**Kick-off: lunar ground survey rover, ground prototype**

Our robotics and soil groups need one rover (volume: 1 a year) for their own experiments in the dry test bed. On one visit to a site it must map the surface, scrape a patch level, test the soil's strength and density, and take a seismic reading. Today that takes four rigs, and people walk on the soil first.

**Driving.** At least 4 m/min. It turns on the spot and drives sideways. With one wheel on a 50 mm stone, every wheel stays on the ground. All tools travel at least 100 mm clear. 24 V supply, 2 hours' work per charge.

**Size.** Within 1.6 m long, 1.3 m wide and 1.8 m high, wheels turned any way, and under 110 kg, for our van and ramp.

**Survey.** Four cameras and a 360° laser scanner, at least 1.4 m up. People will steady the rover there: allow 100 N sideways.

**Scraping.** A strip at least 400 mm wide, 5 mm deep per pass, with 200 N of soil force from the front.

**Strength test.** Press a plate to 200 kPa, follow it through 50 mm of settlement, and twist it. Allow 300 N upward on the tool.

**Density.** We own the probe: 60 × 220 × 42 mm, 1.5 kg. It must lie on the levelled soil by its own weight only.

**Seismic.** Eight geophones, to suit our recorder, in a line at least 700 mm long, free of chassis vibration while they record.

**Environment and safety.** Fine abrasive dust, no rain. A stop button cuts all motion, leaves the computer running, and needs a deliberate reset.

**Money and making.** €60,000 for bought parts and outside work. Our university machine shop builds it with two technicians. There is no money for moulds or dies, and all wiring is done by hand.

The designer's answer:

**What the soil pushes back with**

I budget 80 kg, so the rover weighs 785 N and each of four wheels carries 196 N. The strength test decides how much of that I can spend. At 200 kPa a 40 mm plate needs 251 N. A 50 mm plate would need 393 N, more than the nearest front wheel can give up. I take 40 mm and put the plate between the axles, 414 mm ahead of the middle and 142 mm to the left. At the full 300 N, with the mass central, the front pair keeps about 104 N, but the front left wheel only about 27 N. The feed motor could push 400 N and lift that wheel, so 300 N is a working limit.

**Four wheels that stay down**

A rigid frame rocks on two wheels over a stone. Six wheels on rockers and bogies would follow the ground, but add at least two drives, the dearest units on the rover. I choose four wheels on two side rockers joined by a differential. A cross shaft at pivot height, 326 mm, would run through the battery, so a bar behind the body links the rockers through rod ends. The rockers swing 20° one way and about 13.5° the other; a 50 mm stone under one wheel needs under 2° each.

Each rocker is a 31.75 × 69.85 × 3 mm aluminium box beam. A wheel load at 450 mm bends it with 88 N·m, about 9 MPa, so the beam has room to spare and also carries the cables. Each pivot has two 6005 bearings 31 mm apart. Half the weight acts 94 mm outboard of their middle: 37 N·m. With the weight itself that puts up to 1.4 kN on a bearing, against 5.85 kN.

Skid steering would churn the soil we want to measure, so every wheel steers, 95° each way. The steering axis runs through the wheel's middle. Turning at a standstill then takes about 196 N × 0.8 × 50 mm = 8 N·m.

**One drive, eight times**

The wheel is 250 mm over its treads. To lift itself over a 50 mm edge it needs 196 N × 0.10 m = 19.6 N·m. I rate the drive at 20 N·m, 50 at peak. A 50 W, 36 mm motor with a 5.2:1 head and a 120:1 strain wave set gives 624:1. At 7 rpm the motor turns at about 4,370 rpm and the wheel takes 15 W, which leaves room for losses.

Steering needs less, but the same inner parts in all eight places mean one order, one set of drawings and one spare. That is the cost aim at work. The flexspline's torque goes through three 3 mm dowels on a 17 mm circle; at 50 N·m each sees 1.96 kN, or 280 MPa in hardened steel. A crossed roller bearing carries the wheel alone, and a 70 × 90 mm lip seal keeps dust from it. The wheels' drive housings, cans and hubs are turned from 6061 bar or tube; steering housings, arms and legs are milled.

**Blade and density probe**

A steered wheel sweeps to within 279 mm of the rover's middle, so a 485 mm blade fits between. It is 2.66 mm stainless sheet, rolled, because the curve stiffens it and soil would scrape off any paint. A bought self-locking cylinder lifts it 200 mm. Two plain guide rods would need matched bores; one 20 mm ball spline takes bending and yaw together. With the blade fully down, 200 N acts 367 mm below the lower nut: 73 N·m, about 100 MPa with the grooves taken off. At the blade's end it twists the spline with 48 N·m, against 160 N·m a nut. The cylinder's rod floats in the yoke, so it only lifts. The guide block is bolted through two bars to ribbed box sides, and these to the frame's uprights.

At rated torque the wheels can push 640 N in all, and I estimate that a blade corner yields near 600 N. While the blade is down, the drivers therefore limit the push to 300 N.

The probe rides behind the blade, 22 mm above its edge, on two shoulder screws. A small cylinder lowers it up to 30 mm and then leaves it lying on the soil.

**Strength test**

A ball screw feeds the carriage 250 mm on two 12 mm rods. The plate's axis is 74 mm ahead of them, so 300 N gives 22 N·m. Bush blocks 130 mm apart turn that into 171 N, or 85 N a bush, against 410 N. A force and torque sensor sits directly above the probe shaft. A loose ring rides on the soil round the plate, but the plate disturbs that soil, so I read settlement against ground 200 mm behind it, with a laser through the floor.

**Geophones on slack cords**

Geophones fixed to a bar would hear the chassis. Mine hang on their own leads from an upper bar, through guides in a lower bar. When the upper bar comes down they land and the leads go slack. The lower bar has its own small cylinder and stays high, clear of them. Both bars share one rail, so the computer must keep their runners apart.

**Body, mast and wiring**

For one rover I weld the frame from sawn 19 mm square tube and a few wider box sections, and close it with laser-cut sheet on rivet nuts. Neither needs tooling. The mast is 60.3 × 1.6 mm tube; 100 N at the head gives about 20 MPa above its foot. The four camera mounts are printed in PA12, because each holds its camera tilted 26°.

The 24 V, 30 Ah battery holds 720 Wh. The stop button opens two relays in series ahead of every drive; logic stays on, and a latch waits for the reset button. Motor leads run inside the beams to one socket per motor, so a corner unplugs as a unit. Their loops outside the body allow for the rocker's swing.

Assembly runs frame, floor with its electrics, panels, rockers with finished corners, differential, then tester, blade and array. Wiring is done from above before the deck closes the body. For service the mast comes off at its foot, and 110 mm loops let the deck be laid aside.

**Check against the brief**

Four changes called for below are still missing from the model that follows, and they hold up the release: the density probe's spring, a stronger differential bar, a cut-off for the vibration source and sealed ball bushes.

- Size: met. 1,436 × 1,142 × 1,638 mm, with the wheels' sweep.
- Mass: met by estimate, to be weighed. The pieces add up to about 94.5 kg, within 110 but over my 80 kg budget. The stone then needs 94.5 × 9.81 / 4 × 0.10 = 23.2 N·m, above the rated torque and below the peak.
- Speed: met, 5.5 m/min. Turning on the spot needs 46.6° of steering and driving sideways 90°; both met.
- 50 mm stone: rocker travel met; grip on the edge to be tested.
- Tools clear by 100 mm: met. The test plate is lowest at 120 mm. The wheel legs, which are no tools, hang to 75 mm.
- 24 V: met. Two hours: to be tested. It allows 360 W on average; wheels at full rated load with their brakes released, plus electronics, draw about 290 W. That would empty 20 Ah in 480 / 290 = 1.7 hours, so the battery has 30 Ah: 720 / 290 = 2.5 hours, which leaves something for ageing. It weighs about 7.5 kg and takes nearly all the free floor between the power board and the computer.
- Cameras and scanner above 1.4 m: met, from about 1.52 m. Under the roof plate, posts and cameras would shade about 95° of the scanner's sweep and miss the 360°. The scanner therefore stands on top of the plate, clear of both, which costs 41 mm of height. It is a type with screw holes and lead in its foot, or the lead would cross the sweep.
- 100 N at the mast: met. The tube's 20 MPa compares with a yield of over 200. At the very top the push tips with 100 N × 1.64 m = 164 N·m, against 927 N × 0.425 m = 394 N·m from the weight.
- Strip 400 mm wide, 5 mm deep: met, 485 and 10 mm. At 200 N the spline lets the edge back about 2 mm, more with the load at one end; the finish is to be tested.
- 200 kPa and 300 N: to be tested. It holds if the mass lies near the middle, but the front left wheel's margin is thin: about 63 N at 94.5 kg. The centre of mass must be worked out from the pieces before release. 50 mm of settlement: met, 60 mm. Twist: met, 180° each way; even at a friction of 1 the soil resists with only 2/3 × π × (20 mm)³ × 200 kPa = 3.4 N·m, against the motor's 5.
- Probe by its own weight only: missed by a little, since about 0.16 kg of carrier and screws rides on it. A light constant-force spring from the yoke must carry that share, 0.16 × 9.81 = 1.6 N. How it fits into the 20 mm between yoke and carrier, and how evenly it pulls over 30 mm of travel, has to be worked out. Free sliding is to be tested.
- Eight geophones over 700 mm: met, 805 mm. Whether your recorder takes their digitiser's signal isn't shown; I have to ask you for its inputs. Freedom from vibration: to be tested.
- Dust: to be tested. The drives are sealed, but the tester's and the array's screws run open. Both screws' nuts therefore have a wiper at each end; bellows have no room on the array's, which the lower bar's plate passes at 2 mm. The tester's ball nut is bought with its wipers, but its ball bushes are listed without seals and must be ordered with them. The array's wipers are two foam rings, one under a cap on the nut and one in the underside of the lift block.
- Stop and reset: provided in the circuit for every drive, to be tested. "All motion" is missed: the vibration source runs from the recorder, on the logic rail, so the stop loop must cut its lead too.
- €60,000: not costed; bought parts and outside work must be priced first. The shared drive, stock sections and bought cylinders serve it.

One more weak spot: if a wheel lifts off at the rocker's stop, I estimate that the differential bar's edges just reach yield. The bar needs smaller windows or thicker plate, a new sum, and then a load test.

design.py (build123d, millimetres) builds the pieces and their assembly, and ends with product, the parts list, where each made piece names the folder of its shop programs. Its other words: bodies: what moves as one, the first standing still; joins: how the copies of a body hold; joints: a tree, each at 0 in the pose drawn; stops: copies that meet at the end of a range; loops: pins that close a linkage; couples: gears, screws, belts and cables; followers: pushed along until they touch; rolls: how it runs on the floor; cables: drawn only; order: each copy with the way it comes from, and how far; show: about six seconds of the product at work; along: threaded on before the wire is fixed; digs: goes into the ground; yearly: how many are made in a year; spec: the ratings, loads, sizes and flows of such a product; drives: what moves each axis; tools: tool points with their payload; tolerances: datums, sizes and fits that matter, by piece. Part 1 of 6:

FILE: design.py
"""Lunar ground survey rover: four steered wheels on two rockers, a mapping mast, a blade, a soil tester and a seismic array.

x points to the rear, y to the rover's right, z up."""

import itertools
import math

from build123d import *


# ---------------------------------------------------------------- sizes

# Metric screws
PITCH = {3: 0.5, 4: 0.7, 5: 0.8, 6: 1, 8: 1.25, 10: 1.5, 12: 1.75, 16: 2}
CLEAR = {3: 3.4, 4: 4.5, 5: 5.5, 6: 6.6, 8: 9}
COUNTERBORE = {3: 6.2, 4: 7.6, 5: 9.2, 6: 11}
COUNTERSINK = {3: 6.72}
KEY = {3: 2.5, 4: 3, 5: 4, 6: 5, 8: 6}
CLINCH = {3: (4.2, 6.3, 1.5), 4: (5.4, 7.9, 2), 5: (6.4, 8.7, 2)}  # self-clinching nuts: shank, body, height
RIVET_HOLE, RIVET_L, RIVET_THREAD = 7, 9.5, 5.5  # blind rivet nut M5 with a small countersunk head, as set
BOND = 0.03  # play of a seat that takes retaining compound
FIT = 0.04  # a pilot is so much under its bore
CLOSE_FIT = 0.01  # and so much where it centres a strain wave set
SLIP = 0.02  # a reamed or bored seat is so much over what slides into it
REAM, REAM_RUN = 0.2, 0.6  # the drill before a reamer is so much smaller, and goes so much deeper
PRESS = 0.02  # a seat is so much under what is pressed into it
LEAD_IN = 0.5
GLAND_M, GLAND_PITCH, GLAND_H, GLAND_THREAD, LONG_GLAND_THREAD = 10, 1, 18, 7, 15
SOCKET_HOLE = 16.2  # M12 circular connector with an M16 shell; the stop button and the isolator take it too
SOCKET_FACE, SOCKET_TAIL, PLUG_L, PLUG_TURN, PLUG_ARM, SWITCH_NECK, CONTACT_BLOCK_H = 4, 15, 34, 21, 26, 12, 18
SWITCH_LUG_W, SWITCH_LUG_R = 2, 9.6  # keys a switch that is worked by turning

# Running gear
WHEELBASE, TRACK = 900, 850
STEER_POSE = {"front left": 22, "front right": 18, "rear left": 0, "rear right": 0}
RIM_D, RIM_W, RIM_WALL = 240, 150, 3
GROUSERS, GROUSER_W, GROUSER_H = 30, 12.7, 5
GROUSER_SCREWS = (-69, 0, 69)
AXLE_Z = RIM_D / 2 + GROUSER_H
WEB_AT, WEB_T, WEB_BORE, WEB_PCD, WEB_SCREWS = 7, 3, 128, 146, 6  # measured outward from the wheel's middle
HUB_D, HUB_FACE, HUB_JOINT, HUB_ROOT_D, HUB_FLANGE_D, HUB_FLANGE_T = 108, 97, 75, 132, 158, 7
HUB_PCD, HUB_SCREWS, HUB_FLOOR = 99, 8, 10
HUB_RECESS = (42, 70, 4)  # inside, outside and depth of a ring pocket in the cover's floor
LEG_IN, LEG_T, LEG_HEAD, LEG_POST, LEG_KEY, LEG_BORE = 115, 25.4, 100, 36, 2, 14

# The drive inside every wheel and steering unit, measured from the output face of its bearing
BEARING_BORE, BEARING_D, BEARING_W, BEARING_RACE, INNER_PCD, OUTER_PCD = 20, 70, 12, 41.5, 28, 57  # bolted crossed roller bearing
BEARING_SINK = 3.3
SEAL_D, SEAL_W, LAND_D, LAND_H = 90, 10, 36, 1
SPLINE_D, SPLINE_W, SPLINE_PCD, SPLINE_TURN, SPLINE_SCREWS = 60, 6.5, 54, 15, 12  # strain wave set, size 17
CUP_D, CUP_L, BOSS_D, BOSS_T, BOSS_BORE, BOSS_PCD = 43, 21.4, 27.2, 3.6, 11, 19
WAVE_HUB_D, WAVE_TOP, WAVE_SET_AT = 18.8, 11.1, 8.8
FLEX_HUB_D, FLEX_HUB_T, FLEX_HUB_SEAT, FLEX_HUB_PILOT, CLAMP_T = 40, 9, 5.2, 7.5, 1.9
CUP_DOWEL, CUP_DOWEL_PCD, CUP_DOWEL_IN = (3, 10), 17, 6.5  # three dowels take the torque from the flexspline into its hub
OUTPUT_DOWEL, OUTPUT_DOWEL_PCD, OUTPUT_DOWEL_IN = (4, 16), 12, 8  # and three more from the hub into the arm or the wheel
SHAFT_COLLAR_D, LARGE_WASHER = 10, {4: (4.3, 12, 1), 8: (8.4, 24, 2)}  # ISO 7093
CUP_AT = BEARING_W + FLEX_HUB_T
SPLINE_AT = CUP_AT + CUP_L
HOUSING_FROM, HOUSING_TO, HOUSING_BORE = 10, 51, 46
ADAPTER_FLANGE, ADAPTER_H, ADAPTER_WEB, ADAPTER_NECK, ADAPTER_SLOT = 3.5, 13.5, 6, 46, 5.2
MOTOR_AT = SPLINE_AT + SPLINE_W + ADAPTER_H
MOTOR_D, MOTOR_L, BRAKE_L, ENCODER_L, MOTOR_BOSS, MOTOR_PCD, MOTOR_SHAFT, MOTOR_FLAT, SHAFT_L = 36, 92, 22, 18, 22, 28, 8, 3, 20
MOTOR_END = MOTOR_AT + MOTOR_L + BRAKE_L + ENCODER_L
WAVE_RATIO = 120
OUTPUT_SEAT = 5.7  # metal under the heads of the output screws
WHEEL_DRIVE_AT = HUB_FACE - HUB_FLOOR - LAND_H
NOSE_D, NOSE_L, CAN_D, CAN_FLANGE_D, CAN_FLANGE_T, CAN_PCD = 74, 13, 64, 94, 8, 84
CAN_L = WHEEL_DRIVE_AT + LEG_IN - LEG_T / 2 + LEG_KEY - HOUSING_TO

# Steering unit
ARM_Z, ARM_T, ARM_FLOOR, ARM_D, ARM_W = 262, 18, 8, 114, 44
STEER_DRIVE_Z = ARM_Z + ARM_FLOOR + LAND_H
STEER_BODY_D, STEER_RING_H, LUG_W, LUG_REACH, LUG_T = 92, 11, 80, 88, 17
TUBE_D, TUBE_BORE, TUBE_FLANGE_D, TUBE_FLANGE_T, TUBE_PCD, TUBE_NECK = 54, 48, 86, 8, 74, 52
CAP_Z, CAP_H, CAP_D, CAP_TOP_D, CAP_CONE, CAP_WALL, COLLAR_H, COLLAR_D, CAP_GLAND = 455, 70, 80, 50, 17, 3, 12, 76, 37
CABLE_BLOCK_H = 22
STEER_STOP, STEER_STOP_R, STEER_PIN, STEER_PIN_IN, STEER_GROOVE_DEPTH = 95, 51, (6, 16), 10, 6  # degrees each way from straight ahead
BRACKET_Z = STEER_DRIVE_Z + HOUSING_TO
BRACKET_WALL, BRACKET_FOOT, GUSSET_T, GUSSET_TOP, GUSSET_REACH = 8, 12, 10, 12, 30

# Rockers
BEAM_L, BEAM_W, BEAM_H, BEAM_WALL, BEAM_OUT, BEAM_Z = 994, 31.75, 69.85, 3, 360, 402
BEAM_Y, BEAM_TOP = BEAM_OUT - BEAM_W / 2, BEAM_Z + BEAM_H / 2
BEAM_ROWS, HANGER_BOLT_X, BRACKET_BOLT_X = (-13, 17), 30, 35
MID_GLANDS = (62, 86, 110, 134)
CORNER_SOCKETS, CORNER_SOCKET_M, CORNER_SOCKET_FACE, CORNER_SOCKET_TAIL, LANE_Z, LANE_PITCH = (370, 396), 16, 11, 9, 378, 6
CORNER_COUPLING, CORNER_PLUG_D, CORNER_LEAD_D = 15, 19, 5.5  # M15 hybrid connector of a servo motor, and its lead of 13 cores
PIVOT_Z, PIVOT_PLATE_W, PIVOT_PLATE_H, PIVOT_PLATE_T = 326, 156, 132, 12.7
HANGER_W, HANGER_T, HANGER_BOSS_D, HANGER_BOSS_L = 95, 19.05, 72, 43
PIVOT_BEARING = (25, 47, 12)  # 6005, of the rockers and the differential bar
AXLE_ROOT_D, AXLE_FLANGE_D, AXLE_FLANGE_T, AXLE_PCD, PIVOT_CAP_D, PIVOT_CAP_T = 32, 60, 6, 46, 58, 8
AXLE_BORE = (11.5, 38)
STOP_R, STOP_PIN_D, STOP_PIN_L, STOP_DEPTH, ROCKER_UP = 55, 12, 24, 8.5, 20
SLEEVE_FLANGE_D, SLEEVE_FLANGE_T = 14, 1

# Differential
DIFF_Z, LINK_X, LINK_Y, LINK_LOW_Z, DIFF_BAR_H, DIFF_BAR_T, DIFF_BAR_BORE = 590, 320, 350, 465, 38, 12.7, 22
EYE_D, EYE_W, BALL_D, BALL_W, BALL_NECK, ROD_END_H, LINK_ROD_L = 28, 9, 22, 28, 12, 43, 70
LINK_POST_L, LINK_POST_BASE, LINK_POST_T, LINK_POST_BOLT = 62, 6, 10, 24
DIFF_CLIP_GROOVE, DIFF_CLIP_W, DIFF_CIRCLIP = 23.9, 1.3, (1.2, 3, 4.4)  # DIN 471, 25 mm; the ring's thickness, back and lugs
DIFF_FLANGE_T, DIFF_BOSS_D, DIFF_BOSS_L, DIFF_SENSOR_PCD, ANGLE_SENSOR_H = 8, 59, 35, 53, 10
DIFF_SHAFT_BORE = (18, 58)

# Body
BODY_Z, DECK_Z, DECK_HALF, FRAME_HALF, SECTION, SECTION_WALL, HEAVY_WALL = 260, 642, 294, 293, 19.05, 2, 3
PANEL_T, DECK_T, PLATE_T, PANEL_HALF = 1.21, 1.52, 2.66, 290
SKIN = FRAME_HALF + PANEL_T
FRAME_LOW, FRAME_TOP = BODY_Z + PLATE_T, DECK_Z - DECK_T
FRAME_MID = FRAME_HALF - SECTION / 2
RAIL_L, POST_L = 2 * FRAME_MID - SECTION, FRAME_TOP - FRAME_LOW
RAIL_Z = (FRAME_LOW + SECTION / 2, FRAME_TOP - SECTION / 2)
SIDE_ROWS, END_ROWS = (14 - POST_L / 2, 0, POST_L / 2 - 14), (26 - POST_L / 2, -55, 55, POST_L / 2 - 26)  # staggered, so that the nuts in a post pass each other
BODY_MID = (FRAME_LOW + FRAME_TOP) / 2
UPRIGHT_AT, PANEL_SCREW_AT, TESTER_SCREW_AT, DECK_SCREW_AT = 67, 94, 190, (80, 250)
UPRIGHT_HOLES = (308, 378, 450, 565)
CROSS_W, WAIST_Z = 76.2, 402
PIVOT_POST_L = WAIST_Z - RAIL_Z[0] - SECTION
SIDE_SOCKETS, SIDE_SOCKET_Z = (70, 105, 140, 175), 519
SIDE_LOOP = 30  # the side leads loop so far beyond the beam, with slack for the rocker's swing
DECK_SOCKETS = [(-250, -215), (-215, -220), (-180, -225), (-232, -160), (-197, -140), (-162, -120)]
BLADE_SOCKET, STOP_AT, ISOLATOR_AT = (-215, 230), (125, 245), (252, -215)
DECK_SLOT_AT, DECK_SLOT_L, DECK_SLOT_W = (240, 158), 205, 12
REAR_SOCKETS, CHARGE_AT, ANTENNA_AT, RESET_AT = [(110, 400), (145, 400), (180, 400)], (-145, 400), (200, 350), (-200, 450)

# Electrics on the floor
DRIVER, COMPUTER, SMALL_UNIT, EAR, EAR_T = (90, 56, 26), (110, 80, 45), (60, 50, 24), 6, 3
DRIVER_Y, TOOL_DRIVER_X, TOOL_DRIVER_Y = 200, -208, (-96, -32, 32, 96)
DRIVER_X = [(SIDE_SOCKETS[k] + SIDE_SOCKETS[k + 1]) / 2 for k in (0, 2)]
BATTERY, BATTERY_X, STRAP_W, STRAP_T, STRAP_FOOT = (195, 228, 125), 57.5, 80, 1.52, 26
BATTERY_PAD, PAD_SQUEEZED = (76, 30, 6), 4
BOARD, BOARD_X, BOARD_LIFT, BOARD_INSET, BOARD_ROWS = (100, 240, 1.6), -100, 10, 5, (-62, -2, 50)
COMPUTER_X, COMPUTER_Y = 205, 70
TERMINALS = {"battery plus": (42, -37.2), "battery minus": (42, -30), "left drives": (-40, -15), "tool drives": (-40, 10), "right drives": (-40, 35),
             "stop button": (19.5, -110), "reset button": (-9.5, -110), "relay control": (-22, -78), "computer": (40, 36), "recorder": (40, 67), "radio": (40, 99)}  # on the power board
SERVICE_LOOP = 110  # the deck's leads hang in a bight so deep, and let it be laid aside

# Mast and head
MAST_D, MAST_WALL, HEAD_Z = 60.325, 1.6, 1517
FOOT_W, FOOT_H, FOOT_COLLAR_D, FOOT_TOP, FOOT_FLOOR, FOOT_BOLT, FOOT_PIN_Z, MAST_WAY = 74, 30, 70, 56, 5, 29.5, 19, 30
PLUG_D, PLUG_H, PLUG_SPIGOT, PLUG_PCD = 64, 20, 24, 45
MAST_SOCKET_M, MAST_SOCKET_FACE, MAST_SOCKET_TAIL, MAST_CONNECTOR_M, MAST_CONNECTOR_L = 24, 12, 26, 20, 45
MAST_L = HEAD_Z - PLUG_H - DECK_Z - FOOT_FLOOR
HEAD_H, HEAD_CORE, HEAD_ARM_W, HEAD_REACH, HEAD_FLOOR, HEAD_POCKET_D = 30, 62, 30, 118, 4, 90
MOUNT_FROM, MOUNT_TO, MOUNT_W, MOUNT_SCREW_AT, MOUNT_SCREW_Z = 98, 154, 42, 109, (8, 22)
CAMERA_AT, CAMERA_TILT, CAMERA_W, CAMERA_L, LENS_D, LENS_L = (160, 35), 26, 32, 40, 27, 46
SCANNER_D, SCANNER_H, ROOF_D, ROOF_POST_R, ROOF_POST_TURN, ROOF_POST_H = 86, 43, 110, 50, 248, 45

# Gauge box and blade
BOX_Y, BOX_Z, BOX_DEPTH, BOX_SHEET_T = (-37, 185), (357, 613), 125, 1.52
BOX_SIDE_T, BOX_SKIN, BOX_RIM, BOX_SCREW_IN, BOX_ROWS = 12.7, 2.5, 8, 7.5, (382, 432, 538, 588)  # the sides are ribbed, and each is screwed to an upright of the frame
BOX_BAR_W, BOX_BAR_H, BOX_UPRIGHT_W = 28.575, 12.7, 38.1  # two bars span the sides and carry the blade's guide
BOX_LID_SCREW_X, BOX_FLOOR_SCREW_Y = (20, 68), (-80, 0, 80)
CLEAT_W, CLEAT_L, CLEAT_FRONT_SCREW, CLEAT_SIDE_SCREW = 12.7, 26, 13, 21  # its screws are measured from its top
BOX_FRONT = -SKIN - BOX_DEPTH - BOX_SHEET_T
COUNTER, COUNTER_Y, COUNTER_Z, COUNTER_SCREW_AT = (120, 84, 50), 102, 535, (30, 45)
BOX_LEADS, BOX_GLAND_X = [(COUNTER_Y, COUNTER_Z), (48, 400)], -378  # where the leads of the gauge and of its lift pass the front panel, and the box's floor
GAUGE, GAUGE_X, GAUGE_CLEAR = (60, 220, 42), -495, 22  # the density gauge's probe rides behind the blade, so far above its edge
GAUGE_CARRIER, GAUGE_SCREW_Y, GAUGE_PIN_Y, GAUGE_PIN_POSITION = (22.225, 124, 12.7), 52, 36, 0.05
GAUGE_PIN, GAUGE_PIN_THREAD, GAUGE_PIN_HEAD = (8, 60), (6, 11), (13, 5.5)  # shoulder screw ISO 7379
GAUGE_BUSH = (8, 12, 30, 20, 2)  # bore, outside, length, flange and flange's thickness
GAUGE_LIFT_D, GAUGE_LIFT_L, GAUGE_LIFT_NOSE, GAUGE_ROD_L = 20, 66, (10, 7), 80
MICRO_ROD_D, MICRO_ROD_THREAD = 6, (4, 9)  # of both small cylinders
GAUGE_TRAVEL = GAUGE_PIN[1] - GAUGE_BUSH[2]
GUIDE_L, GUIDE_W, GUIDE_Z, GUIDE_ROD_X, GUIDE_ROD_D, GUIDE_ROD_L = 42, 48, (BOX_Z[0], 457), -443, 20, 465
GUIDE_BOLT_Z = (GUIDE_Z[0] + BOX_BAR_H / 2, GUIDE_Z[1] - BOX_BAR_H / 2)
SPLINE_NUT_D, SPLINE_NUT_L, SPLINE_KEY, SPLINE_KEYWAY_TO, SPLINE_BALL_D = 30, 50, (4, 26), 16.8, 3.2  # ball spline, size 20
KEEPER_T, KEEPER_SCREW_Y = 1.52, 19.5
CYLINDER_L, CYLINDER_Z, CYLINDER_ROD_D, CYLINDER_BOLT_Y, CYLINDER_BOLT_Z = 50, (351, 772, 938), 25, 18, (380, 444)
CYLINDER_SEAT, CYLINDER_ROD_L, CYLINDER_PLUG = 11, 310, 30
CYLINDER_X = BOX_FRONT - GUIDE_L - CYLINDER_L / 2
BLADE_W, BLADE_R, BLADE_ARC, BLADE_T, BLADE_X, BLADE_Z = 485, 113, 80, 2.66, -560, 219
BLADE_LAND, BLADE_BEVEL = 0.6, 40  # ground on its back
RIB_Y, RIB_T, RIB_BACK, RIB_ARC, BLADE_SLOT_W, BLADE_SLOT_ARC = 84, 4.76, 32, 64, 3, 36
YOKE_Z, YOKE_T, YOKE_WAIST, YOKE_WAIST_TO, ROD_SPACER_D, ROD_SPACER_H = 218, 7.94, 45, -472, 38, 30
ROD_SOCKET_D, ROD_SOCKET_NECK, ROD_SOCKET_L, ROD_PIN = 34, 30, 32, (6, 30, 1.3)
FLOAT_D, FLOAT_HOLE, FLOAT_PLAY = 12.5, 18, 0.8  # the cylinder's rod floats in the yoke, and takes no side load
BLADE_RANGE = (-156, 44)

# Load and shear tester
TESTER_Y = -(PANEL_SCREW_AT + TESTER_SCREW_AT) / 2
BACK_T, BACK_W, BACK_Z = 7.94, 140, (238, 705)
FEED_X, FEED_ROD_Y, FEED_ROD_D, FEED_ROD_SEAT, FEED_BUSH = -340, 45, 12, 11.5, (12, 21, 30)
FEED_ROD_L = 450
END_BLOCK_FRONT, TOP_BLOCK_T, FOOT_BLOCK_T, END_BLOCK_BOLT = -369, 22, 18, 61
BUSH_BLOCK, BUSH_BLOCK_Z, BUSH_BLOCK_BOLT = (36, 124, 30), (510, 640), 26
NEMA23, NEMA23_L, NEMA23_HOLES, NEMA23_PILOT, FEED_BRAKE_L, FEED_SCREW_L = 56.4, 56, 47.14, 38.1, 34, 440
NUT_D, NUT_FLANGE_D, NUT_FLANGE_T, NUT_PCD, FEED_LEAD = 24, 40, 10, 32, 4  # ball nut 12 x 4
CARRIAGE_W, CARRIAGE_T, CHEEK_T, SHELF_Z, SHELF_L, PROBE_X = 70, 9.53, 4.76, 545, 88, -414
CAGE_D, CAGE_R, CAGE_PILLAR_D, CAGE_PILLAR_L, CAGE_PLATE_T = 86, 33, 12.7, 130, 6.35
SMALL_BEARING = (15, 32, 9)  # 6002
CLIP_GROOVE, CLIP_W, CIRCLIP = 14.3, 1.1, (1, 2.2, 3.2)  # DIN 471, 15 mm
SHEAR_MOTOR_L, SPINDLE_BODY_D, SPINDLE_BODY_L, SPINDLE_FLANGE_T, SPINDLE_ROOM = 110, 44, 57, 6, 24
SPINDLE_TOP, SPINDLE_SEAT, SPINDLE_SET, KEY_W, KEY_L, KEYWAY_TO = -1, 14, 10, 3, 10, 5.4  # parallel key DIN 6885
SENSOR_D, SENSOR_L, SENSOR_PCD, SENSOR_FLANGE_T = 40, 30, 30, 6
PROBE_D, PLATE_Z, TEST_PLATE_D, TEST_PLATE_H, VANES, VANE_H, VANE_T = 15, 120, 40, 28, 6, 3, 2
CROSS_PIN = (3, 16, 0.6)  # a spring pin's diameter, length and taper
SURCHARGE_Z, SURCHARGE_D, SURCHARGE_T, SURCHARGE_ROD_R, SURCHARGE_ROD_L, SURCHARGE_RING_T = 227, 62, 4, 26.5, 100, 6
SURCHARGE_HUB_D, SURCHARGE_HUB, SLIDE_BUSH = 24, (-35, 9), (15, 17, 12, 23, 1)  # the bush's bore, outside, length, flange and flange's thickness
SETTLEMENT, SETTLEMENT_SCREW_X, SETTLEMENT_WINDOW = (46, 20, 30), 19, (26, 10)
DATUM_AT = (PROBE_X + 5 * TEST_PLATE_D, TESTER_Y)  # the soil that the settlement is read against lies five plate diameters away
SENSOR_LEAD_D, SENSOR_GLAND_X, SENSOR_COIL_R, SENSOR_COIL_TURNS, SENSOR_COIL_PITCH = 3, -28, 32, 3, 15  # the coil's radius stays between 27 and 39 over the shear's range
CLIP_REACH, CLIP_T, CLIP_WIDTH = 9, 0.8, 9  # P clip, from its screw to its loop
INSTRUMENT_POST, INSTRUMENT_POST_L, INSTRUMENT_SHELF_T = (-312, 42), 98, 4.76
FEED_RANGE = (-250, 0)

# Seismic array
COLUMN_X, COLUMN_T, COLUMN_W, COLUMN_NECK, COLUMN_Z = 742, 9.53, 102, 70, (165, 675, 738)
WINDOW_Y, WINDOWS = (11, 35), [(205, 300), (320, 405), (445, 535), (560, 650)]
STRUT_D, STRUT_WALL, STRUT_Z, STRUT_ROOT_Z, STRUT_SLOPE, STRUT_PLATE_T, PAD_H, PAD_BOLT = 25.4, 2, 425, 301, 15, 6.35, 38, 43
STRUT_RUN = COLUMN_X - SKIN - 2 * STRUT_PLATE_T
PAD_Z = (STRUT_Z, STRUT_ROOT_Z - STRUT_RUN * math.tan(math.radians(STRUT_SLOPE)))
GUIDE_RAIL_Z, GUIDE_RAIL_L, GUIDE_RAIL_PITCH, GUIDE_RAIL_H = 188, 540, 40, 16  # miniature profile rail 15
RUNNER_L, RUNNER_HOLES = 58.8, 25
LIFT_X, LIFT_LEAD, NEMA17, NEMA17_L, NEMA17_HOLES, NEMA17_PILOT, LIFT_SCREW_L = 780, 2, 42.3, 34, 31, 22, 582
LIFT_BRACKET_L, LIFT_BRACKET_T, LIFT_GUSSET, LIFT_BLOCK_W, LIFT_BLOCK_H, RUNNER_Z = 66, 10, 40, 44, 68, 568
LIFT_GUSSET_T, GUSSET_SCREW_Y, GUSSET_SCREW_Z = 12, 27, (-12, -28)
BAR_L, BAR_H, BAR_W, BAR_T, UPPER_BAR_Z, LOWER_BAR_Z, PIN_X = 1090, 28.575, 25.4, 3, 527, 48, 802
PIN_PITCH, PIN_D, PIN_H, PIN_HEAD_D, CORD_BORE, CORD_GUIDE_H, CORD_THREAD = 115, 11, 72, 15, 5, 56, 15
GUIDE_YS = [(k - 4.5) * PIN_PITCH for k in range(10)]
PIN_YS, SOURCE_Y = GUIDE_YS[1:-1], GUIDE_YS[-1]
DROP_RUNNER_Z, DROP_T, DROP_Z, DROP_BOLT_Y, DROP_BOLT_Z, DROP_SPACER = 219, 6.35, (50, 190, 240), 35, 66, (5.3, 12, 16)  # the lower bar's own slide
RUNNER_X = COLUMN_X + COLUMN_T + GUIDE_RAIL_H
UPPER_WEB_X, LOWER_WEB_X = PIN_X + 11, RUNNER_X + DROP_T + DROP_SPACER[2]
COLUMN_FOOT_W, COLUMN_FOOT_Z, COLUMN_FOOT_BOLT_Y, COLUMN_FOOT_SEAT = 36, (167, 187), 12, 21.5
STOW_Y, STOW_Z, STOW_W, STOW_EYE = 43, (170, 352, 525), 14, 12  # the lower bar's cylinder: its rod's end, its case's lower end, its screw
STOW_LUG, STOW_LUG_SCREW_Y, STOW_LUG_ROWS, STOW_ROD_L = (14.287, 28, 19.05), 28, (5, 14), 202
LIFT_BLOCK_BORE = (16, 60)
SCREW_WIPER, WIPER_CAP = (8.05, 11, 2.5), (22, 3.5)  # the ring's bore, outside and height; the cap's outside and height. The bore is drawn clear of the screw; the foam's own is smaller, and fills the thread
CORD_D, CORD_BUSH, FERRULE = 2, (6, 3.5, 3), (4.5, 8)  # the bush's outside, bore and grip
PICKUP_D, PICKUP_H, PICKUP_TOP, SOURCE_D = 24, 26, 38, 36
PICKUP_CLEAR = PICKUP_TOP - PICKUP_H
JUNCTION, JUNCTION_Y = (22, 70, 24), PIN_PITCH
STOW = 130  # both bars rise together by so much for driving; the lower one stays up while the upper one lays the pickups
LIFT_RANGE = (-270, STOW)  # both bars run on one rail: the computer reads both positions, and stops either drive 10 before the runners meet

# ---------------------------------------------------------------- modelling helpers

UP, DOWN, REAR, FRONT, RIGHT, LEFT = (0, 0, 1), (0, 0, -1), (1, 0, 0), (-1, 0, 0), (0, 1, 0), (0, -1, 0)
LOW, HIGH = (Align.CENTER, Align.CENTER, Align.MIN), (Align.CENTER, Align.CENTER, Align.MAX)
CUT = Mode.SUBTRACT


def sin(degrees):
    return math.sin(math.radians(degrees))


def cos(degrees):
    return math.cos(math.radians(degrees))


def both(value, about=0):
    return (about - value, about + value)


def grid(xs, ys, zs):
    """All points with these coordinates; each is one number or several."""
    return list(itertools.product(*[v if isinstance(v, (tuple, list)) else [v] for v in (xs, ys, zs)]))


def circle(d, count, z, start=0):
    """A bolt circle about z."""
    return [(d / 2 * cos(start + 360 * k / count), d / 2 * sin(start + 360 * k / count), z) for k in range(count)]


def radial(d, count, z, start=0):
    """Spots round a cylinder, each with its outward direction."""
    return list(zip(circle(d, count, z, start), circle(2, count, 0, start)))


def moved(spots, way, by):
    return [tuple(Vector(p) + Vector(way) * by) for p in spots]


def facing(spots, way):
    return [Location(Plane(origin=p, z_dir=way)) for p in spots]


def outline(points, plane=Plane.XY):
    """A polygon; a third number rounds that corner."""
    face = Face(Wire.make_polygon([p[:2] for p in points]))
    for x, y, r in [p for p in points if len(p) > 2]:
        face = face.fillet_2d(r, [face.vertices().sort_by_distance((x, y, 0))[0]])
    return plane * face


def section(points, edge=0.4):
    """A turned piece's half section from (diameter, z) points that run anticlockwise; square outer corners are chamfered."""
    corners, out = [Vector(d / 2, z) for d, z in points], []
    for before, here, after in zip(corners[-1:] + corners, corners, corners[1:] + corners[:1]):
        a, b = here - before, after - here
        if edge and here.X > 0 and min(a.length, b.length) > 2.2 * edge and a.normalized().cross(b.normalized()).Z > 0.99:
            out += [here - a.normalized() * edge, here + b.normalized() * edge]
        else:
            out.append(here)
    return Plane.XZ * Face(Wire.make_polygon(out))


def block(xs, ys, zs, mode=Mode.ADD):
    with Locations(tuple(sum(v) / 2 for v in (xs, ys, zs))):
        Box(*(abs(v[1] - v[0]) for v in (xs, ys, zs)), mode=mode)


def boss(spots, way, d, height):
    with Locations(*facing(spots, way)):
        Cylinder(d / 2, height, align=LOW)


def drill(spots, way, d, depth):
    """Holes into a face that looks toward way."""
    with Locations(*facing(spots, way)):
        Cylinder(d / 2, depth, align=HIGH, mode=CUT)


def tap(spots, way, m, depth):
    """Blind tapped holes; the drill goes three pitches deeper."""
    drill(spots, way, m, depth)
    drill(spots, way, m - PITCH[m], depth + 3 * PITCH[m])


def ream(spots, way, d, depth):
    """Blind holes for dowels."""
    drill(spots, way, d, depth)
    drill(spots, way, round(d - REAM, 1), depth + REAM_RUN)


def counterbore(spots, way, m, depth, sink):
    drill(spots, way, CLEAR[m], depth)
    drill(spots, way, COUNTERBORE[m], sink)


def seat(spots, way, d, depth):
    """Bores that locate something, with their lead-in."""
    drill(spots, way, d, depth)
    with Locations(*facing(spots, way)):
        Cone(d / 2, d / 2 + LEAD_IN, LEAD_IN, align=HIGH, mode=CUT)


def hexagon(flats, z0, z1):
    extrude(outline([p[:2] for p in circle(flats / cos(30), 6, 0)], Plane.XY.offset(z0)), z1 - z0, dir=UP)


def plate(xs, ys, r=2, plane=Plane.XY):
    return outline([(xs[0], ys[0], r), (xs[1], ys[0], r), (xs[1], ys[1], r), (xs[0], ys[1], r)], plane)


def mirrored(half):
    """A whole outline from its right half, listed upward."""
    return half + [(-p[0], *p[1:]) for p in reversed(half)]


def stop_groove(z, radius, swing, pin_d, depth):
    """The groove in an underside that lets a pin on the y axis swing so far each way."""
    reach = swing - math.degrees(0.5 / radius)
    with BuildSketch(Plane.XY.offset(z)) as groove:
        SlotArc(Edge.make_circle(radius, start_angle=90 - reach, end_angle=90 + reach), pin_d + 1)
    extrude(groove.sketch, depth, dir=UP, mode=CUT)


def clip_groove(top, d=CLIP_GROOVE, width=CLIP_W):
    revolve(section([(d, top - width), (d + 4, top - width), (d + 4, top), (d, top)], 0), Axis.Z, mode=CUT)


def cup_dowels(z, start=0):
    return circle(CUP_DOWEL_PCD, 3, z, start)


def output_dowels(z):
    return circle(OUTPUT_DOWEL_PCD, 3, z, 60)


def output_seat(floor):
    """What a drive's output piece has on its inner side, within the seal's bore: a land and a pilot for the bearing's inner ring."""
    revolve(section([(0, floor - 1), (LAND_D, floor - 1), (LAND_D, floor + LAND_H), (0, floor + LAND_H)], 0), Axis.Z)
    revolve(section([(0, floor), (BEARING_BORE - FIT, floor), (BEARING_BORE - FIT, floor + 5), (0, floor + 5)]), Axis.Z)
    counterbore(circle(INNER_PCD, 6, 0), DOWN, 3, floor + LAND_H, floor + LAND_H - OUTPUT_SEAT)
    ream(output_dowels(floor + 5), UP, OUTPUT_DOWEL[0] + SLIP, OUTPUT_DOWEL[1] - OUTPUT_DOWEL_IN + 0.5)


def housing_seats():
    """The inside of a drive's housing, from the bearing's seat to the circular spline's."""
    drill([(0, 0, HOUSING_TO)], UP, HOUSING_BORE, HOUSING_TO)
    seat([(0, 0, HOUSING_FROM)], DOWN, BEARING_D, BEARING_W - HOUSING_FROM)
    seat([(0, 0, HOUSING_TO)], UP, SPLINE_D, HOUSING_TO - SPLINE_AT)
    tap(circle(OUTER_PCD, 6, BEARING_W), DOWN, 3, 8.5)
    tap(circle(SPLINE_PCD, SPLINE_SCREWS, SPLINE_AT, SPLINE_TURN), UP, 3, 7.5)


# ---------------------------------------------------------------- drives and wheels


def make_flexspline_hub():
    top, low, high = FLEX_HUB_T, BEARING_BORE - CLOSE_FIT, BOSS_BORE - CLOSE_FIT
    with BuildPart() as part:
        revolve(section([(0, -FLEX_HUB_PILOT), (low, -FLEX_HUB_PILOT), (low, 0), (LAND_D, 0), (LAND_D, 0.5), (FLEX_HUB_D, 0.5), (FLEX_HUB_D, top - 1),
                         (BOSS_D, top - 1), (BOSS_D, top), (high, top), (high, top + 2.5), (0, top + 2.5)]), Axis.Z)
        counterbore(circle(INNER_PCD, 6, top), UP, 3, top, top - FLEX_HUB_SEAT)
        tap(circle(BOSS_PCD, 6, top, 30), UP, 3, 5.5)
        ream(cup_dowels(top), UP, CUP_DOWEL[0] - PRESS, CUP_DOWEL_IN + 1)
        ream(output_dowels(-FLEX_HUB_PILOT), DOWN, OUTPUT_DOWEL[0] - PRESS, OUTPUT_DOWEL_IN + 1)
    return part.part


def make_clamp_ring():
    with BuildPart() as part:
        Cylinder(BOSS_D / 2, CLAMP_T, align=LOW)
        drill([(0, 0, CLAMP_T)], UP, BOSS_BORE, CLAMP_T)
        drill(circle(BOSS_PCD, 6, CLAMP_T, 30), UP, CLEAR[3], CLAMP_T)
    return part.part


def make_motor_adapter():
    web, room, relief = ADAPTER_H - ADAPTER_WEB, 38, 45
    with BuildPart() as part:
        revolve(section([(relief, 0), (SPLINE_D - CLOSE_FIT, 0), (SPLINE_D - CLOSE_FIT, ADAPTER_FLANGE), (ADAPTER_NECK, ADAPTER_FLANGE), (ADAPTER_NECK, ADAPTER_H),
                         (MOTOR_BOSS + CLOSE_FIT, ADAPTER_H), (MOTOR_BOSS + CLOSE_FIT, web), (room, web), (room, 0.8), (relief, 0.8)]), Axis.Z)
        drill(circle(SPLINE_PCD, SPLINE_SCREWS, 0, SPLINE_TURN), DOWN, CLEAR[3], ADAPTER_FLANGE)
        drill(circle(MOTOR_PCD, 4, ADAPTER_H, 45), UP, CLEAR[3], ADAPTER_WEB)
        block((0, SPLINE_D), both(ADAPTER_SLOT / 2), (0, ADAPTER_SLOT), CUT)  # ways for the key to the two set screws
        block(both(ADAPTER_SLOT / 2), (-SPLINE_D, 0), (0, ADAPTER_SLOT), CUT)
    return part.part


def make_drive_housing():
    flange, neck = HOUSING_TO - CAN_FLANGE_T, HOUSING_FROM + NOSE_L
    with BuildPart() as part:
        revolve(section([(0, HOUSING_FROM), (NOSE_D, HOUSING_FROM), (NOSE_D, neck), (CAN_D, neck), (CAN_D, flange - 2), (NOSE_D, flange - 2), (NOSE_D, flange),
                         (CAN_FLANGE_D, flange), (CAN_FLANGE_D, HOUSING_TO), (0, HOUSING_TO)]), Axis.Z)
        housing_seats()
        drill(circle(CAN_PCD, 6, HOUSING_TO), UP, CLEAR[5], CAN_FLANGE_T)
    return part.part


def make_motor_can():
    d, t = CAN_FLANGE_D - FIT, CAN_FLANGE_T
    with BuildPart() as part:
        revolve(section([(SPLINE_D, 0), (d, 0), (d, t), (CAN_D, t), (CAN_D, CAN_L - t), (d, CAN_L - t), (d, CAN_L), (SPLINE_D, CAN_L)]), Axis.Z)
        drill(circle(CAN_PCD, 6, 0), DOWN, 5, t)
        drill(circle(CAN_PCD, 6, CAN_L), UP, 5, t)
    return part.part


def make_wheel_rim():
    bore, half = RIM_D - 2 * RIM_WALL, RIM_W / 2
    with BuildPart() as part:
        revolve(section([(bore, -half), (RIM_D, -half), (RIM_D, half), (bore, half), (bore, WEB_AT + WEB_T), (WEB_BORE, WEB_AT + WEB_T), (WEB_BORE, WEB_AT), (bore, WEB_AT)]), Axis.Z)
        drill(circle(WEB_PCD, WEB_SCREWS, WEB_AT), DOWN, CLEAR[5], WEB_T)
        with Locations(*[place for z in GROUSER_SCREWS for spot, way in radial(RIM_D, GROUSERS, z, -90) for place in facing([spot], way)]):
            Cylinder(3 / 2, RIM_WALL + 1, align=HIGH, mode=CUT)  # tapped for the grousers
    return part.part


def make_grouser():
    with BuildPart() as part:
        Box(RIM_W, GROUSER_W, GROUSER_H, align=LOW)
        with Locations(*grid(GROUSER_SCREWS, 0, GROUSER_H)):
            CounterSinkHole(CLEAR[3] / 2, COUNTERSINK[3] / 2, counter_sink_angle=90)
    return part.part


def make_wheel_hub():
    root, wall, ring = WEB_AT + WEB_T, 3, 10
    shoulder = root + HUB_FLANGE_T
    with BuildPart() as part:
        revolve(section([(WEB_BORE - 2 * wall, WEB_AT), (WEB_BORE - FIT, WEB_AT), (WEB_BORE - FIT, root), (HUB_FLANGE_D, root), (HUB_FLANGE_D, shoulder), (HUB_ROOT_D, shoulder),
                         (HUB_D, HUB_JOINT - ring), (HUB_D, HUB_JOINT), (SEAL_D - FIT, HUB_JOINT), (SEAL_D - FIT, HUB_JOINT + 1.8), (SEAL_D - 2 * wall, HUB_JOINT + 1.8),
                         (SEAL_D - 2 * wall, HUB_JOINT - ring - 4), (HUB_D - 1.5 * wall, HUB_JOINT - ring - 4), (WEB_BORE - 2 * wall, shoulder + 7)]), Axis.Z)
        drill(circle(WEB_PCD, WEB_SCREWS, root), DOWN, 5, HUB_FLANGE_T)
        tap(circle(HUB_PCD, HUB_SCREWS, HUB_JOINT), UP, 4, 9.2)
    return part.part


def make_hub_cover():
    height, (inside, outside, deep) = HUB_FACE - HUB_JOINT, HUB_RECESS
    with BuildPart() as part:
        revolve(section([(0, 0), (HUB_D, 0), (HUB_D, height), (0, height)]), Axis.Z)
        seat([(0, 0, height)], UP, SEAL_D, height - HUB_FLOOR)
        revolve(section([(inside, HUB_FLOOR - deep), (outside, HUB_FLOOR - deep), (outside, HUB_FLOOR), (inside, HUB_FLOOR)], 0), Axis.Z, mode=CUT)
        output_seat(HUB_FLOOR)
        drill(circle(HUB_PCD, HUB_SCREWS, 0), DOWN, CLEAR[4], height)
    return part.part


LEG_TOP = ARM_Z + LEG_KEY - AXLE_Z
LEG_SCREWS = grid(both(12), both(7.5), 0)
LEG_SINK = LEG_T - LEG_KEY - 12


def make_wheel_leg():
    half, post = LEG_HEAD / 2, LEG_POST / 2
    with BuildPart() as part:
        extrude(outline(mirrored([(half, 0), (half, half, 8), (post, half, 8), (post, LEG_TOP)])), LEG_T, dir=UP)
        Cylinder(half, LEG_T, align=LOW)
        seat([(0, 0, LEG_T)], UP, CAN_FLANGE_D, LEG_KEY)
        drill([(0, 0, LEG_T)], UP, 72, LEG_T - 3)  # room for the motor's tail
        counterbore(circle(CAN_PCD, 6, 0), DOWN, 5, LEG_T, LEG_SINK)
        drill([(0, LEG_TOP, LEG_T / 2)], RIGHT, LEG_BORE, LEG_TOP - 30)  # cable way
        tap([(x, LEG_TOP, LEG_T / 2 + y) for x, y, _ in LEG_SCREWS], RIGHT, 5, 13.5)
    return part.part


# ---------------------------------------------------------------- steering units


def make_steering_arm():
    with BuildPart() as part:
        with BuildSketch() as plan:
            Circle(ARM_D / 2)
            add(plate(both(ARM_W / 2), (0, LEG_IN + LEG_T / 2 + 8), 8))
            fillet(plan.vertices().filter_by_position(Axis.Y, 1, ARM_D / 2), 15)
        extrude(amount=ARM_T)
        seat([(0, 0, ARM_T)], UP, SEAL_D, SEAL_W)
        output_seat(ARM_FLOOR)
        block(both(ARM_W), both(LEG_T / 2 + 0.05, LEG_IN), (0, LEG_KEY), CUT)  # keys the leg
        drill([(x, LEG_IN + y, ARM_T) for x, y, _ in LEG_SCREWS], UP, CLEAR[5], ARM_T)
        drill([(0, LEG_IN, ARM_T)], UP, LEG_BORE, ARM_T)
        ream([(0, STEER_STOP_R, ARM_T)], UP, STEER_PIN[0] - PRESS, STEER_PIN_IN + 1)  # for the stop pin
    return part.part


def make_cable_block():
    with BuildPart() as part:
        extrude(plate(both(LEG_POST / 2 + 1), both(LEG_T / 2 + 1), 3), CABLE_BLOCK_H, dir=UP)
        drill(moved(LEG_SCREWS, UP, CABLE_BLOCK_H), UP, CLEAR[5], CABLE_BLOCK_H)
        drill([(0, 0, CABLE_BLOCK_H)], UP, GLAND_M, CABLE_BLOCK_H)
        drill([(0, 0, 0)], DOWN, LEG_BORE, CABLE_BLOCK_H - GLAND_THREAD)
    return part.part


BRACKET_BACK = TRACK / 2 - BEAM_OUT
BRACKET_SCREWS = grid(both(17), (BRACKET_BACK - 14, BRACKET_BACK + 13), 0)
GREASE_SCREWS = grid(both(STEER_STOP_R), 0, HOUSING_FROM + STEER_RING_H)


def make_steering_housing():
    with BuildPart() as part:
        boss([(0, 0, HOUSING_FROM)], UP, ARM_D, STEER_RING_H)
        boss([(0, 0, HOUSING_FROM)], UP, STEER_BODY_D, HOUSING_TO - HOUSING_FROM)
        with BuildSketch(Plane.XY.offset(HOUSING_TO - LUG_T)) as lug:
            Circle(STEER_BODY_D / 2)
            add(plate(both(LUG_W / 2), (0, LUG_REACH), 8))
            fillet(lug.vertices().filter_by_position(Axis.Y, 1, STEER_BODY_D / 2), 12)
        extrude(amount=LUG_T)
        with BuildSketch(Plane.XY.offset(HOUSING_FROM)):  # the lug stands on the ring
            add(lug.sketch_local)
            Circle(ARM_D / 2, mode=Mode.INTERSECT)
        extrude(amount=HOUSING_TO - HOUSING_FROM)
        housing_seats()
        tap(circle(TUBE_PCD, 6, HOUSING_TO), UP, 4, 9.5)
        drill(circle(TUBE_PCD, 6, HOUSING_TO, 20) + circle(TUBE_PCD, 6, HOUSING_TO, 40), UP, 9, 34)  # lightening holes
        tap(moved(BRACKET_SCREWS, UP, HOUSING_TO), UP, 6, 10)
        stop_groove(HOUSING_FROM, STEER_STOP_R, STEER_STOP, STEER_PIN[0], STEER_GROOVE_DEPTH)
        drill(GREASE_SCREWS, UP, 4, STEER_RING_H - STEER_GROOVE_DEPTH)  # two screws on the ring close the groove's grease holes
    return part.part


TUBE_L = CAP_Z + COLLAR_H - BRACKET_Z
CAP_SCREWS = 3, COLLAR_H / 2, 30


def make_steering_tube():
    neck, room = TUBE_L - COLLAR_H, 5
    with BuildPart() as part:
        revolve(section([(SPLINE_D, 0), (TUBE_FLANGE_D, 0), (TUBE_FLANGE_D, TUBE_FLANGE_T), (TUBE_D, TUBE_FLANGE_T), (TUBE_D, neck), (TUBE_NECK - FIT, neck),
                         (TUBE_NECK - FIT, TUBE_L), (TUBE_BORE, TUBE_L), (TUBE_BORE, room), (SPLINE_D, room)]), Axis.Z)
        drill(circle(TUBE_PCD, 6, 0), DOWN, CLEAR[4], TUBE_FLANGE_T)
        for spot, way in radial(TUBE_NECK, *CAP_SCREWS):
            drill(moved([spot], UP, neck), way, CLEAR[3], 4)  # the tips of the cap's screws pin the collar here
    return part.part


def make_cap_collar():
    with BuildPart() as part:
        revolve(section([(TUBE_NECK, 0), (COLLAR_D - FIT, 0), (COLLAR_D - FIT, COLLAR_H), (TUBE_NECK, COLLAR_H)]), Axis.Z)
        for spot, way in radial(COLLAR_D, *CAP_SCREWS):
            drill([spot], way, 3, 14)
    return part.part


def make_steering_cap():
    bore, eaves = CAP_D - 2 * CAP_WALL, CAP_H - CAP_CONE
    with BuildPart() as part:
        revolve(section([(COLLAR_D, 0), (CAP_D, 0), (CAP_D, eaves), (CAP_TOP_D, CAP_H), (0, CAP_H), (0, CAP_H - CAP_WALL), (CAP_TOP_D - CAP_WALL, CAP_H - CAP_WALL),
                         (bore, eaves - 1), (bore, COLLAR_H), (COLLAR_D, COLLAR_H)]), Axis.Z)
        for spot, way in radial(CAP_D, *CAP_SCREWS):
            drill([spot], way, CLEAR[3], 4)
        drill([(0, CAP_D / 2, CAP_GLAND)], RIGHT, GLAND_M, 6)
    return part.part


def make_corner_bracket():
    top, knee, inner = BEAM_TOP - BRACKET_Z, BEAM_TOP - BEAM_H - BRACKET_Z, LUG_W / 2 - GUSSET_T
    toe, heel = BRACKET_BACK - 20, LUG_REACH
    with BuildPart() as part:
        extrude(outline([(BRACKET_BACK - GUSSET_REACH, 0), (heel, 0), (heel, BRACKET_FOOT), (BRACKET_BACK, BRACKET_FOOT), (BRACKET_BACK, top), (BRACKET_BACK - GUSSET_TOP, top),
                         (BRACKET_BACK - GUSSET_REACH, knee)], Plane.YZ), LUG_W / 2, both=True)
        extrude(plate(both(inner), (BRACKET_FOOT, top + 20), 7, Plane.XZ.offset(BRACKET_WALL - BRACKET_BACK)), GUSSET_REACH, dir=LEFT, mode=CUT)
        block(both(inner), (0, toe), (0, top), CUT)
        drill(BRACKET_SCREWS, DOWN, CLEAR[6], BRACKET_FOOT)
        tap(grid(both(BRACKET_BOLT_X), BRACKET_BACK, [BEAM_Z + z - BRACKET_Z for z in BEAM_ROWS]), RIGHT, 6, 10.5)
    return part.part


# ---------------------------------------------------------------- rockers and differential

HANGER_BOLTS = grid(both(HANGER_BOLT_X), 0, BEAM_ROWS)
BRACKET_BOLTS = grid([x for end in both(WHEELBASE / 2) for x in both(BRACKET_BOLT_X, end)], 0, BEAM_ROWS)

BEAM_GLANDS, BEAM_SOCKETS = (grid([end * x for end in (-1, 1) for x in xs], 0, BEAM_H / 2) for xs in (MID_GLANDS, CORNER_SOCKETS))
LINK_NUTS = grid([x for end in both(LINK_X) for x in both(LINK_POST_BOLT, end)], 0, BEAM_H / 2)
HANGER_AT = BEAM_OUT - BEAM_W - HANGER_T - FRAME_HALF


def make_beam():
    with BuildPart() as part:
        Box(BEAM_L, BEAM_W, BEAM_H)
        Box(BEAM_L, BEAM_W - 2 * BEAM_WALL, BEAM_H - 2 * BEAM_WALL, mode=CUT)
        for bolts, near, far in ((HANGER_BOLTS, RIGHT, LEFT), (BRACKET_BOLTS, LEFT, RIGHT)):
            drill(moved(bolts, near, BEAM_W / 2), near, CLEAR[6], BEAM_WALL)
            drill(moved(bolts, far, BEAM_W / 2), far, COUNTERBORE[6], BEAM_WALL)  # for a sleeve, or for a screw that clamps the other wall
        drill(BEAM_GLANDS, UP, GLAND_M, BEAM_WALL)
        drill(BEAM_SOCKETS, UP, CORNER_SOCKET_M, BEAM_WALL)
        seat(LINK_NUTS, UP, RIVET_HOLE, BEAM_WALL)
    return part.part


def make_beam_sleeve():  # goes in from outside, and lets a hanger's screw clamp both walls of the beam
    d, end = COUNTERBORE[6] - 0.1, BEAM_WALL - BEAM_W
    with BuildPart() as part:
        revolve(section([(CLEAR[6], end), (d, end), (d, 0), (SLEEVE_FLANGE_D, 0), (SLEEVE_FLANGE_D, SLEEVE_FLANGE_T), (CLEAR[6], SLEEVE_FLANGE_T)], 0.3), Axis.Z)
    return part.part


def make_hanger():
    top, knee, r = BEAM_TOP - PIVOT_Z, BEAM_TOP - BEAM_H - PIVOT_Z, HANGER_BOSS_D / 2
    touch = math.degrees(math.atan2(knee, HANGER_W / 2) - math.acos(r / math.hypot(HANGER_W / 2, knee)))
    _, outside, width = PIVOT_BEARING
    with BuildPart() as part:
        extrude(outline(mirrored([(r * cos(touch), r * sin(touch)), (HANGER_W / 2, knee), (HANGER_W / 2, top, 3)])), HANGER_T, dir=UP)
        Cylinder(r, HANGER_BOSS_L, align=LOW)
        drill([(0, 0, 0)], DOWN, outside - 5, HANGER_BOSS_L)
        seat([(0, 0, 0)], DOWN, outside - PRESS, width)
        seat([(0, 0, HANGER_BOSS_L)], UP, outside - PRESS, width)
        tap([(x, BEAM_Z + z - PIVOT_Z, HANGER_T) for x, _, z in HANGER_BOLTS], UP, 6, 14)
        stop_groove(0, STOP_R, ROCKER_UP, STOP_PIN_D, STOP_DEPTH)
        extrude(plate(both(HANGER_BOLT_X - 9), (STOP_R + STOP_PIN_D, top - 6), 7, Plane.XY.offset(HANGER_T)), HANGER_T - 5, dir=DOWN, mode=CUT)  # a pocket behind the beam
    return part.part


PIVOT_BOLTS = grid(both(UPRIGHT_AT), [z - PIVOT_Z for z in (RAIL_Z[0], *UPRIGHT_HOLES[:2])], PIVOT_PLATE_T)
PIVOT_SINK = 5.5


def make_pivot_plate():
    with BuildPart() as part:
        extrude(plate(both(PIVOT_PLATE_W / 2), both(PIVOT_PLATE_H / 2)), PIVOT_PLATE_T, dir=UP)
        seat([(0, 0, 0)], DOWN, AXLE_ROOT_D, PIVOT_PLATE_T)
        drill(circle(AXLE_PCD, 4, 0, 45), DOWN, 5, PIVOT_PLATE_T)
        counterbore(PIVOT_BOLTS, UP, 5, PIVOT_PLATE_T, PIVOT_SINK)
        seat([(0, STOP_R, PIVOT_PLATE_T)], UP, STOP_PIN_D - 2 * PRESS, PIVOT_PLATE_T)
        for side in (-1, 1):  # pockets in its back
            extrude(plate(sorted((side * 33, side * (UPRIGHT_AT - 11))), both(PIVOT_PLATE_H / 2 - 6, 0), 7), PIVOT_PLATE_T - 4, dir=UP, mode=CUT)
    return part.part


def make_stub_axle():
    journal, end = PIVOT_BEARING[0] - 0.02, HANGER_AT + HANGER_BOSS_L - 2.5
    with BuildPart() as part:
        revolve(section([(0, -AXLE_FLANGE_T), (AXLE_FLANGE_D, -AXLE_FLANGE_T), (AXLE_FLANGE_D, 0), (AXLE_ROOT_D - FIT, 0), (AXLE_ROOT_D - FIT, HANGER_AT),
                         (journal, HANGER_AT), (journal, end), (0, end)]), Axis.Z)
        drill(circle(AXLE_PCD, 4, 0, 45), UP, CLEAR[5], AXLE_FLANGE_T)
        drill([(0, 0, -AXLE_FLANGE_T)], DOWN, *AXLE_BORE)
        tap([(0, 0, end)], UP, 8, 17)
    return part.part


def make_bearing_spacer():
    bore, _, width = PIVOT_BEARING
    with BuildPart() as part:
        revolve(section([(bore + 0.2, 0), (bore + 6, 0), (bore + 6, HANGER_BOSS_L - 2 * width), (bore + 0.2, HANGER_BOSS_L - 2 * width)]), Axis.Z)
    return part.part


def make_pivot_cap():
    pilot, land = PIVOT_BEARING[0] - 0.1, PIVOT_BEARING[0] + 6
    with BuildPart() as part:
        revolve(section([(CLEAR[8], -2), (pilot, -2), (pilot, 0), (land, 0), (land, 0.6), (PIVOT_CAP_D, 0.6), (PIVOT_CAP_D, PIVOT_CAP_T - 2), (PIVOT_CAP_D - 4, PIVOT_CAP_T),
                         (CLEAR[8], PIVOT_CAP_T)]), Axis.Z)
    return part.part


LINK_POST_FACE = BEAM_Y - LINK_Y + BALL_W / 2


def make_link_post():
    eye = LINK_LOW_Z - BEAM_TOP
    with BuildPart() as part:
        block(both(LINK_POST_L / 2), (-BEAM_W / 2 + 2, LINK_POST_FACE + LINK_POST_T), (0, LINK_POST_BASE))
        extrude(outline(mirrored([(LINK_POST_L / 2, 0), (LINK_POST_L / 2, LINK_POST_BASE), (18, LINK_POST_BASE, 7), (9, eye + 10, 6)]), Plane.XZ.offset(-LINK_POST_FACE)), LINK_POST_T, dir=RIGHT)
        drill(grid(both(LINK_POST_BOLT), 0, 0), DOWN, CLEAR[5], LINK_POST_BASE)
        drill([(0, LINK_POST_FACE, eye)], LEFT, 8, LINK_POST_T)
    return part.part


DIFF_BOLTS = grid([DIFF_Z - z for z in (UPRIGHT_HOLES[3], RAIL_Z[1])], both(UPRIGHT_AT), DIFF_FLANGE_T)
DIFF_BAR_AT = LINK_X - DIFF_BAR_T / 2 - SKIN
DIFF_BAR_HALF, DIFF_BAR_WINDOWS = LINK_Y - BALL_W / 2, ((60, 160), (175, 275))
DIFF_BAR_SCREWS = grid(both(10), both(16), 0)


def make_differential_housing():
    _, outside, width = PIVOT_BEARING
    with BuildPart() as part:
        extrude(plate((DIFF_Z - RAIL_Z[1] - 9, DIFF_Z - UPRIGHT_HOLES[3] + 9), both(UPRIGHT_AT + 9), 6), DIFF_FLANGE_T, dir=UP)
        boss([(0, 0, 0)], DOWN, DIFF_BOSS_D, DIFF_BOSS_L)
        drill([(0, 0, DIFF_FLANGE_T)], UP, outside - 4, DIFF_FLANGE_T + DIFF_BOSS_L)
        seat([(0, 0, DIFF_FLANGE_T)], UP, outside - PRESS, width)
        seat([(0, 0, -DIFF_BOSS_L)], DOWN, outside - PRESS, width)
        drill(DIFF_BOLTS, UP, CLEAR[5], DIFF_FLANGE_T)
        tap(circle(DIFF_SENSOR_PCD, 2, -DIFF_BOSS_L), DOWN, 3, 7)
    return part.part


def make_differential_shaft():
    d, end, flange = PIVOT_BEARING[0] - 0.02, -DIFF_BOSS_L - 4, DIFF_FLANGE_T + 2
    land, pilot = PIVOT_BEARING[0] + 5, DIFF_BAR_BORE - FIT
    with BuildPart() as part:
        revolve(section([(0, end), (d, end), (d, DIFF_FLANGE_T), (land, DIFF_FLANGE_T), (land, flange), (50, flange), (50, DIFF_BAR_AT), (pilot, DIFF_BAR_AT),
                         (pilot, DIFF_BAR_AT + 5), (0, DIFF_BAR_AT + 5)]), Axis.Z)
        clip_groove(-DIFF_BOSS_L, DIFF_CLIP_GROOVE, DIFF_CLIP_W)
        drill([(0, 0, DIFF_BAR_AT + 5)], UP, *DIFF_SHAFT_BORE)
        drill([(0, 0, end)], DOWN, 6.1, 2)  # the magnet's pocket
        drill(moved(DIFF_BAR_SCREWS, UP, DIFF_BAR_AT), UP, 5, DIFF_BAR_AT - flange)
    return part.part


def make_differential_bar():
    half = DIFF_BAR_H / 2
    with BuildPart() as part:
        extrude(outline(mirrored([(10, -DIFF_BAR_HALF), (half, 18 - DIFF_BAR_HALF), (half, DIFF_BAR_HALF - 18), (10, DIFF_BAR_HALF)])), DIFF_BAR_T, dir=UP)
        for end in (-1, 1):
            for span in DIFF_BAR_WINDOWS:
                extrude(plate(both(half - 10), sorted(end * y for y in span), 8), DIFF_BAR_T, dir=UP, mode=CUT)
            tap([(0, end * DIFF_BAR_HALF, DIFF_BAR_T / 2)], (0, end, 0), 8, 19)
        seat([(0, 0, 0)], DOWN, DIFF_BAR_BORE, DIFF_BAR_T)
        drill(DIFF_BAR_SCREWS, DOWN, CLEAR[5], DIFF_BAR_T)
    return part.part


# ---------------------------------------------------------------- body


def hollow_section(length, width=SECTION, wall=SECTION_WALL):
    Box(length, width, SECTION)
    Box(length, width - 2 * wall, SECTION - 2 * wall, mode=CUT)


def both_ways(*values):
    return [sign * v for v in values for sign in (-1, 1)]


def make_frame_post():
    with BuildPart() as part:
        hollow_section(POST_L)
        seat(grid(SIDE_ROWS, -SECTION / 2, 0), LEFT, RIVET_HOLE, SECTION_WALL)
        seat(grid(END_ROWS, 0, SECTION / 2), UP, RIVET_HOLE, SECTION_WALL)
    return part.part


def make_frame_rail():
    with BuildPart() as part:
        hollow_section(RAIL_L)
        seat(grid(both_ways(UPRIGHT_AT, PANEL_SCREW_AT, TESTER_SCREW_AT), -SECTION / 2, 0), LEFT, RIVET_HOLE, SECTION_WALL)
        seat(grid(both_ways(*DECK_SCREW_AT), 0, SECTION / 2), UP, RIVET_HOLE, SECTION_WALL)
    return part.part


def make_waist_rail():
    with BuildPart() as part:
        hollow_section(RAIL_L, wall=HEAVY_WALL)
    return part.part


REAR_ROWS = (UPRIGHT_HOLES[0], *UPRIGHT_HOLES[2:])
BOX_UPRIGHTS = (BOX_Y[0] + BOX_SCREW_IN, BOX_Y[1] - BOX_SCREW_IN)


def make_frame_upright():
    with BuildPart() as part:
        hollow_section(POST_L - 2 * SECTION)
        seat(grid([z - BODY_MID for z in REAR_ROWS], -SECTION / 2, 0), LEFT, RIVET_HOLE, SECTION_WALL)
    return part.part


def make_box_upright():
    with BuildPart() as part:
        hollow_section(POST_L - 2 * SECTION, BOX_UPRIGHT_W)
        seat(grid([z - BODY_MID for z in BOX_ROWS], -BOX_UPRIGHT_W / 2, 0), LEFT, RIVET_HOLE, SECTION_WALL)
    return part.part


def make_pivot_post():
    middle = (RAIL_Z[0] + WAIST_Z) / 2
    with BuildPart() as part:
        hollow_section(PIVOT_POST_L)
        seat(grid([z - middle for z in UPRIGHT_HOLES[:2]], -SECTION / 2, 0), LEFT, RIVET_HOLE, SECTION_WALL)
    return part.part


FOOT_BOLTS = grid(both(FOOT_BOLT), both(FOOT_BOLT), 0)
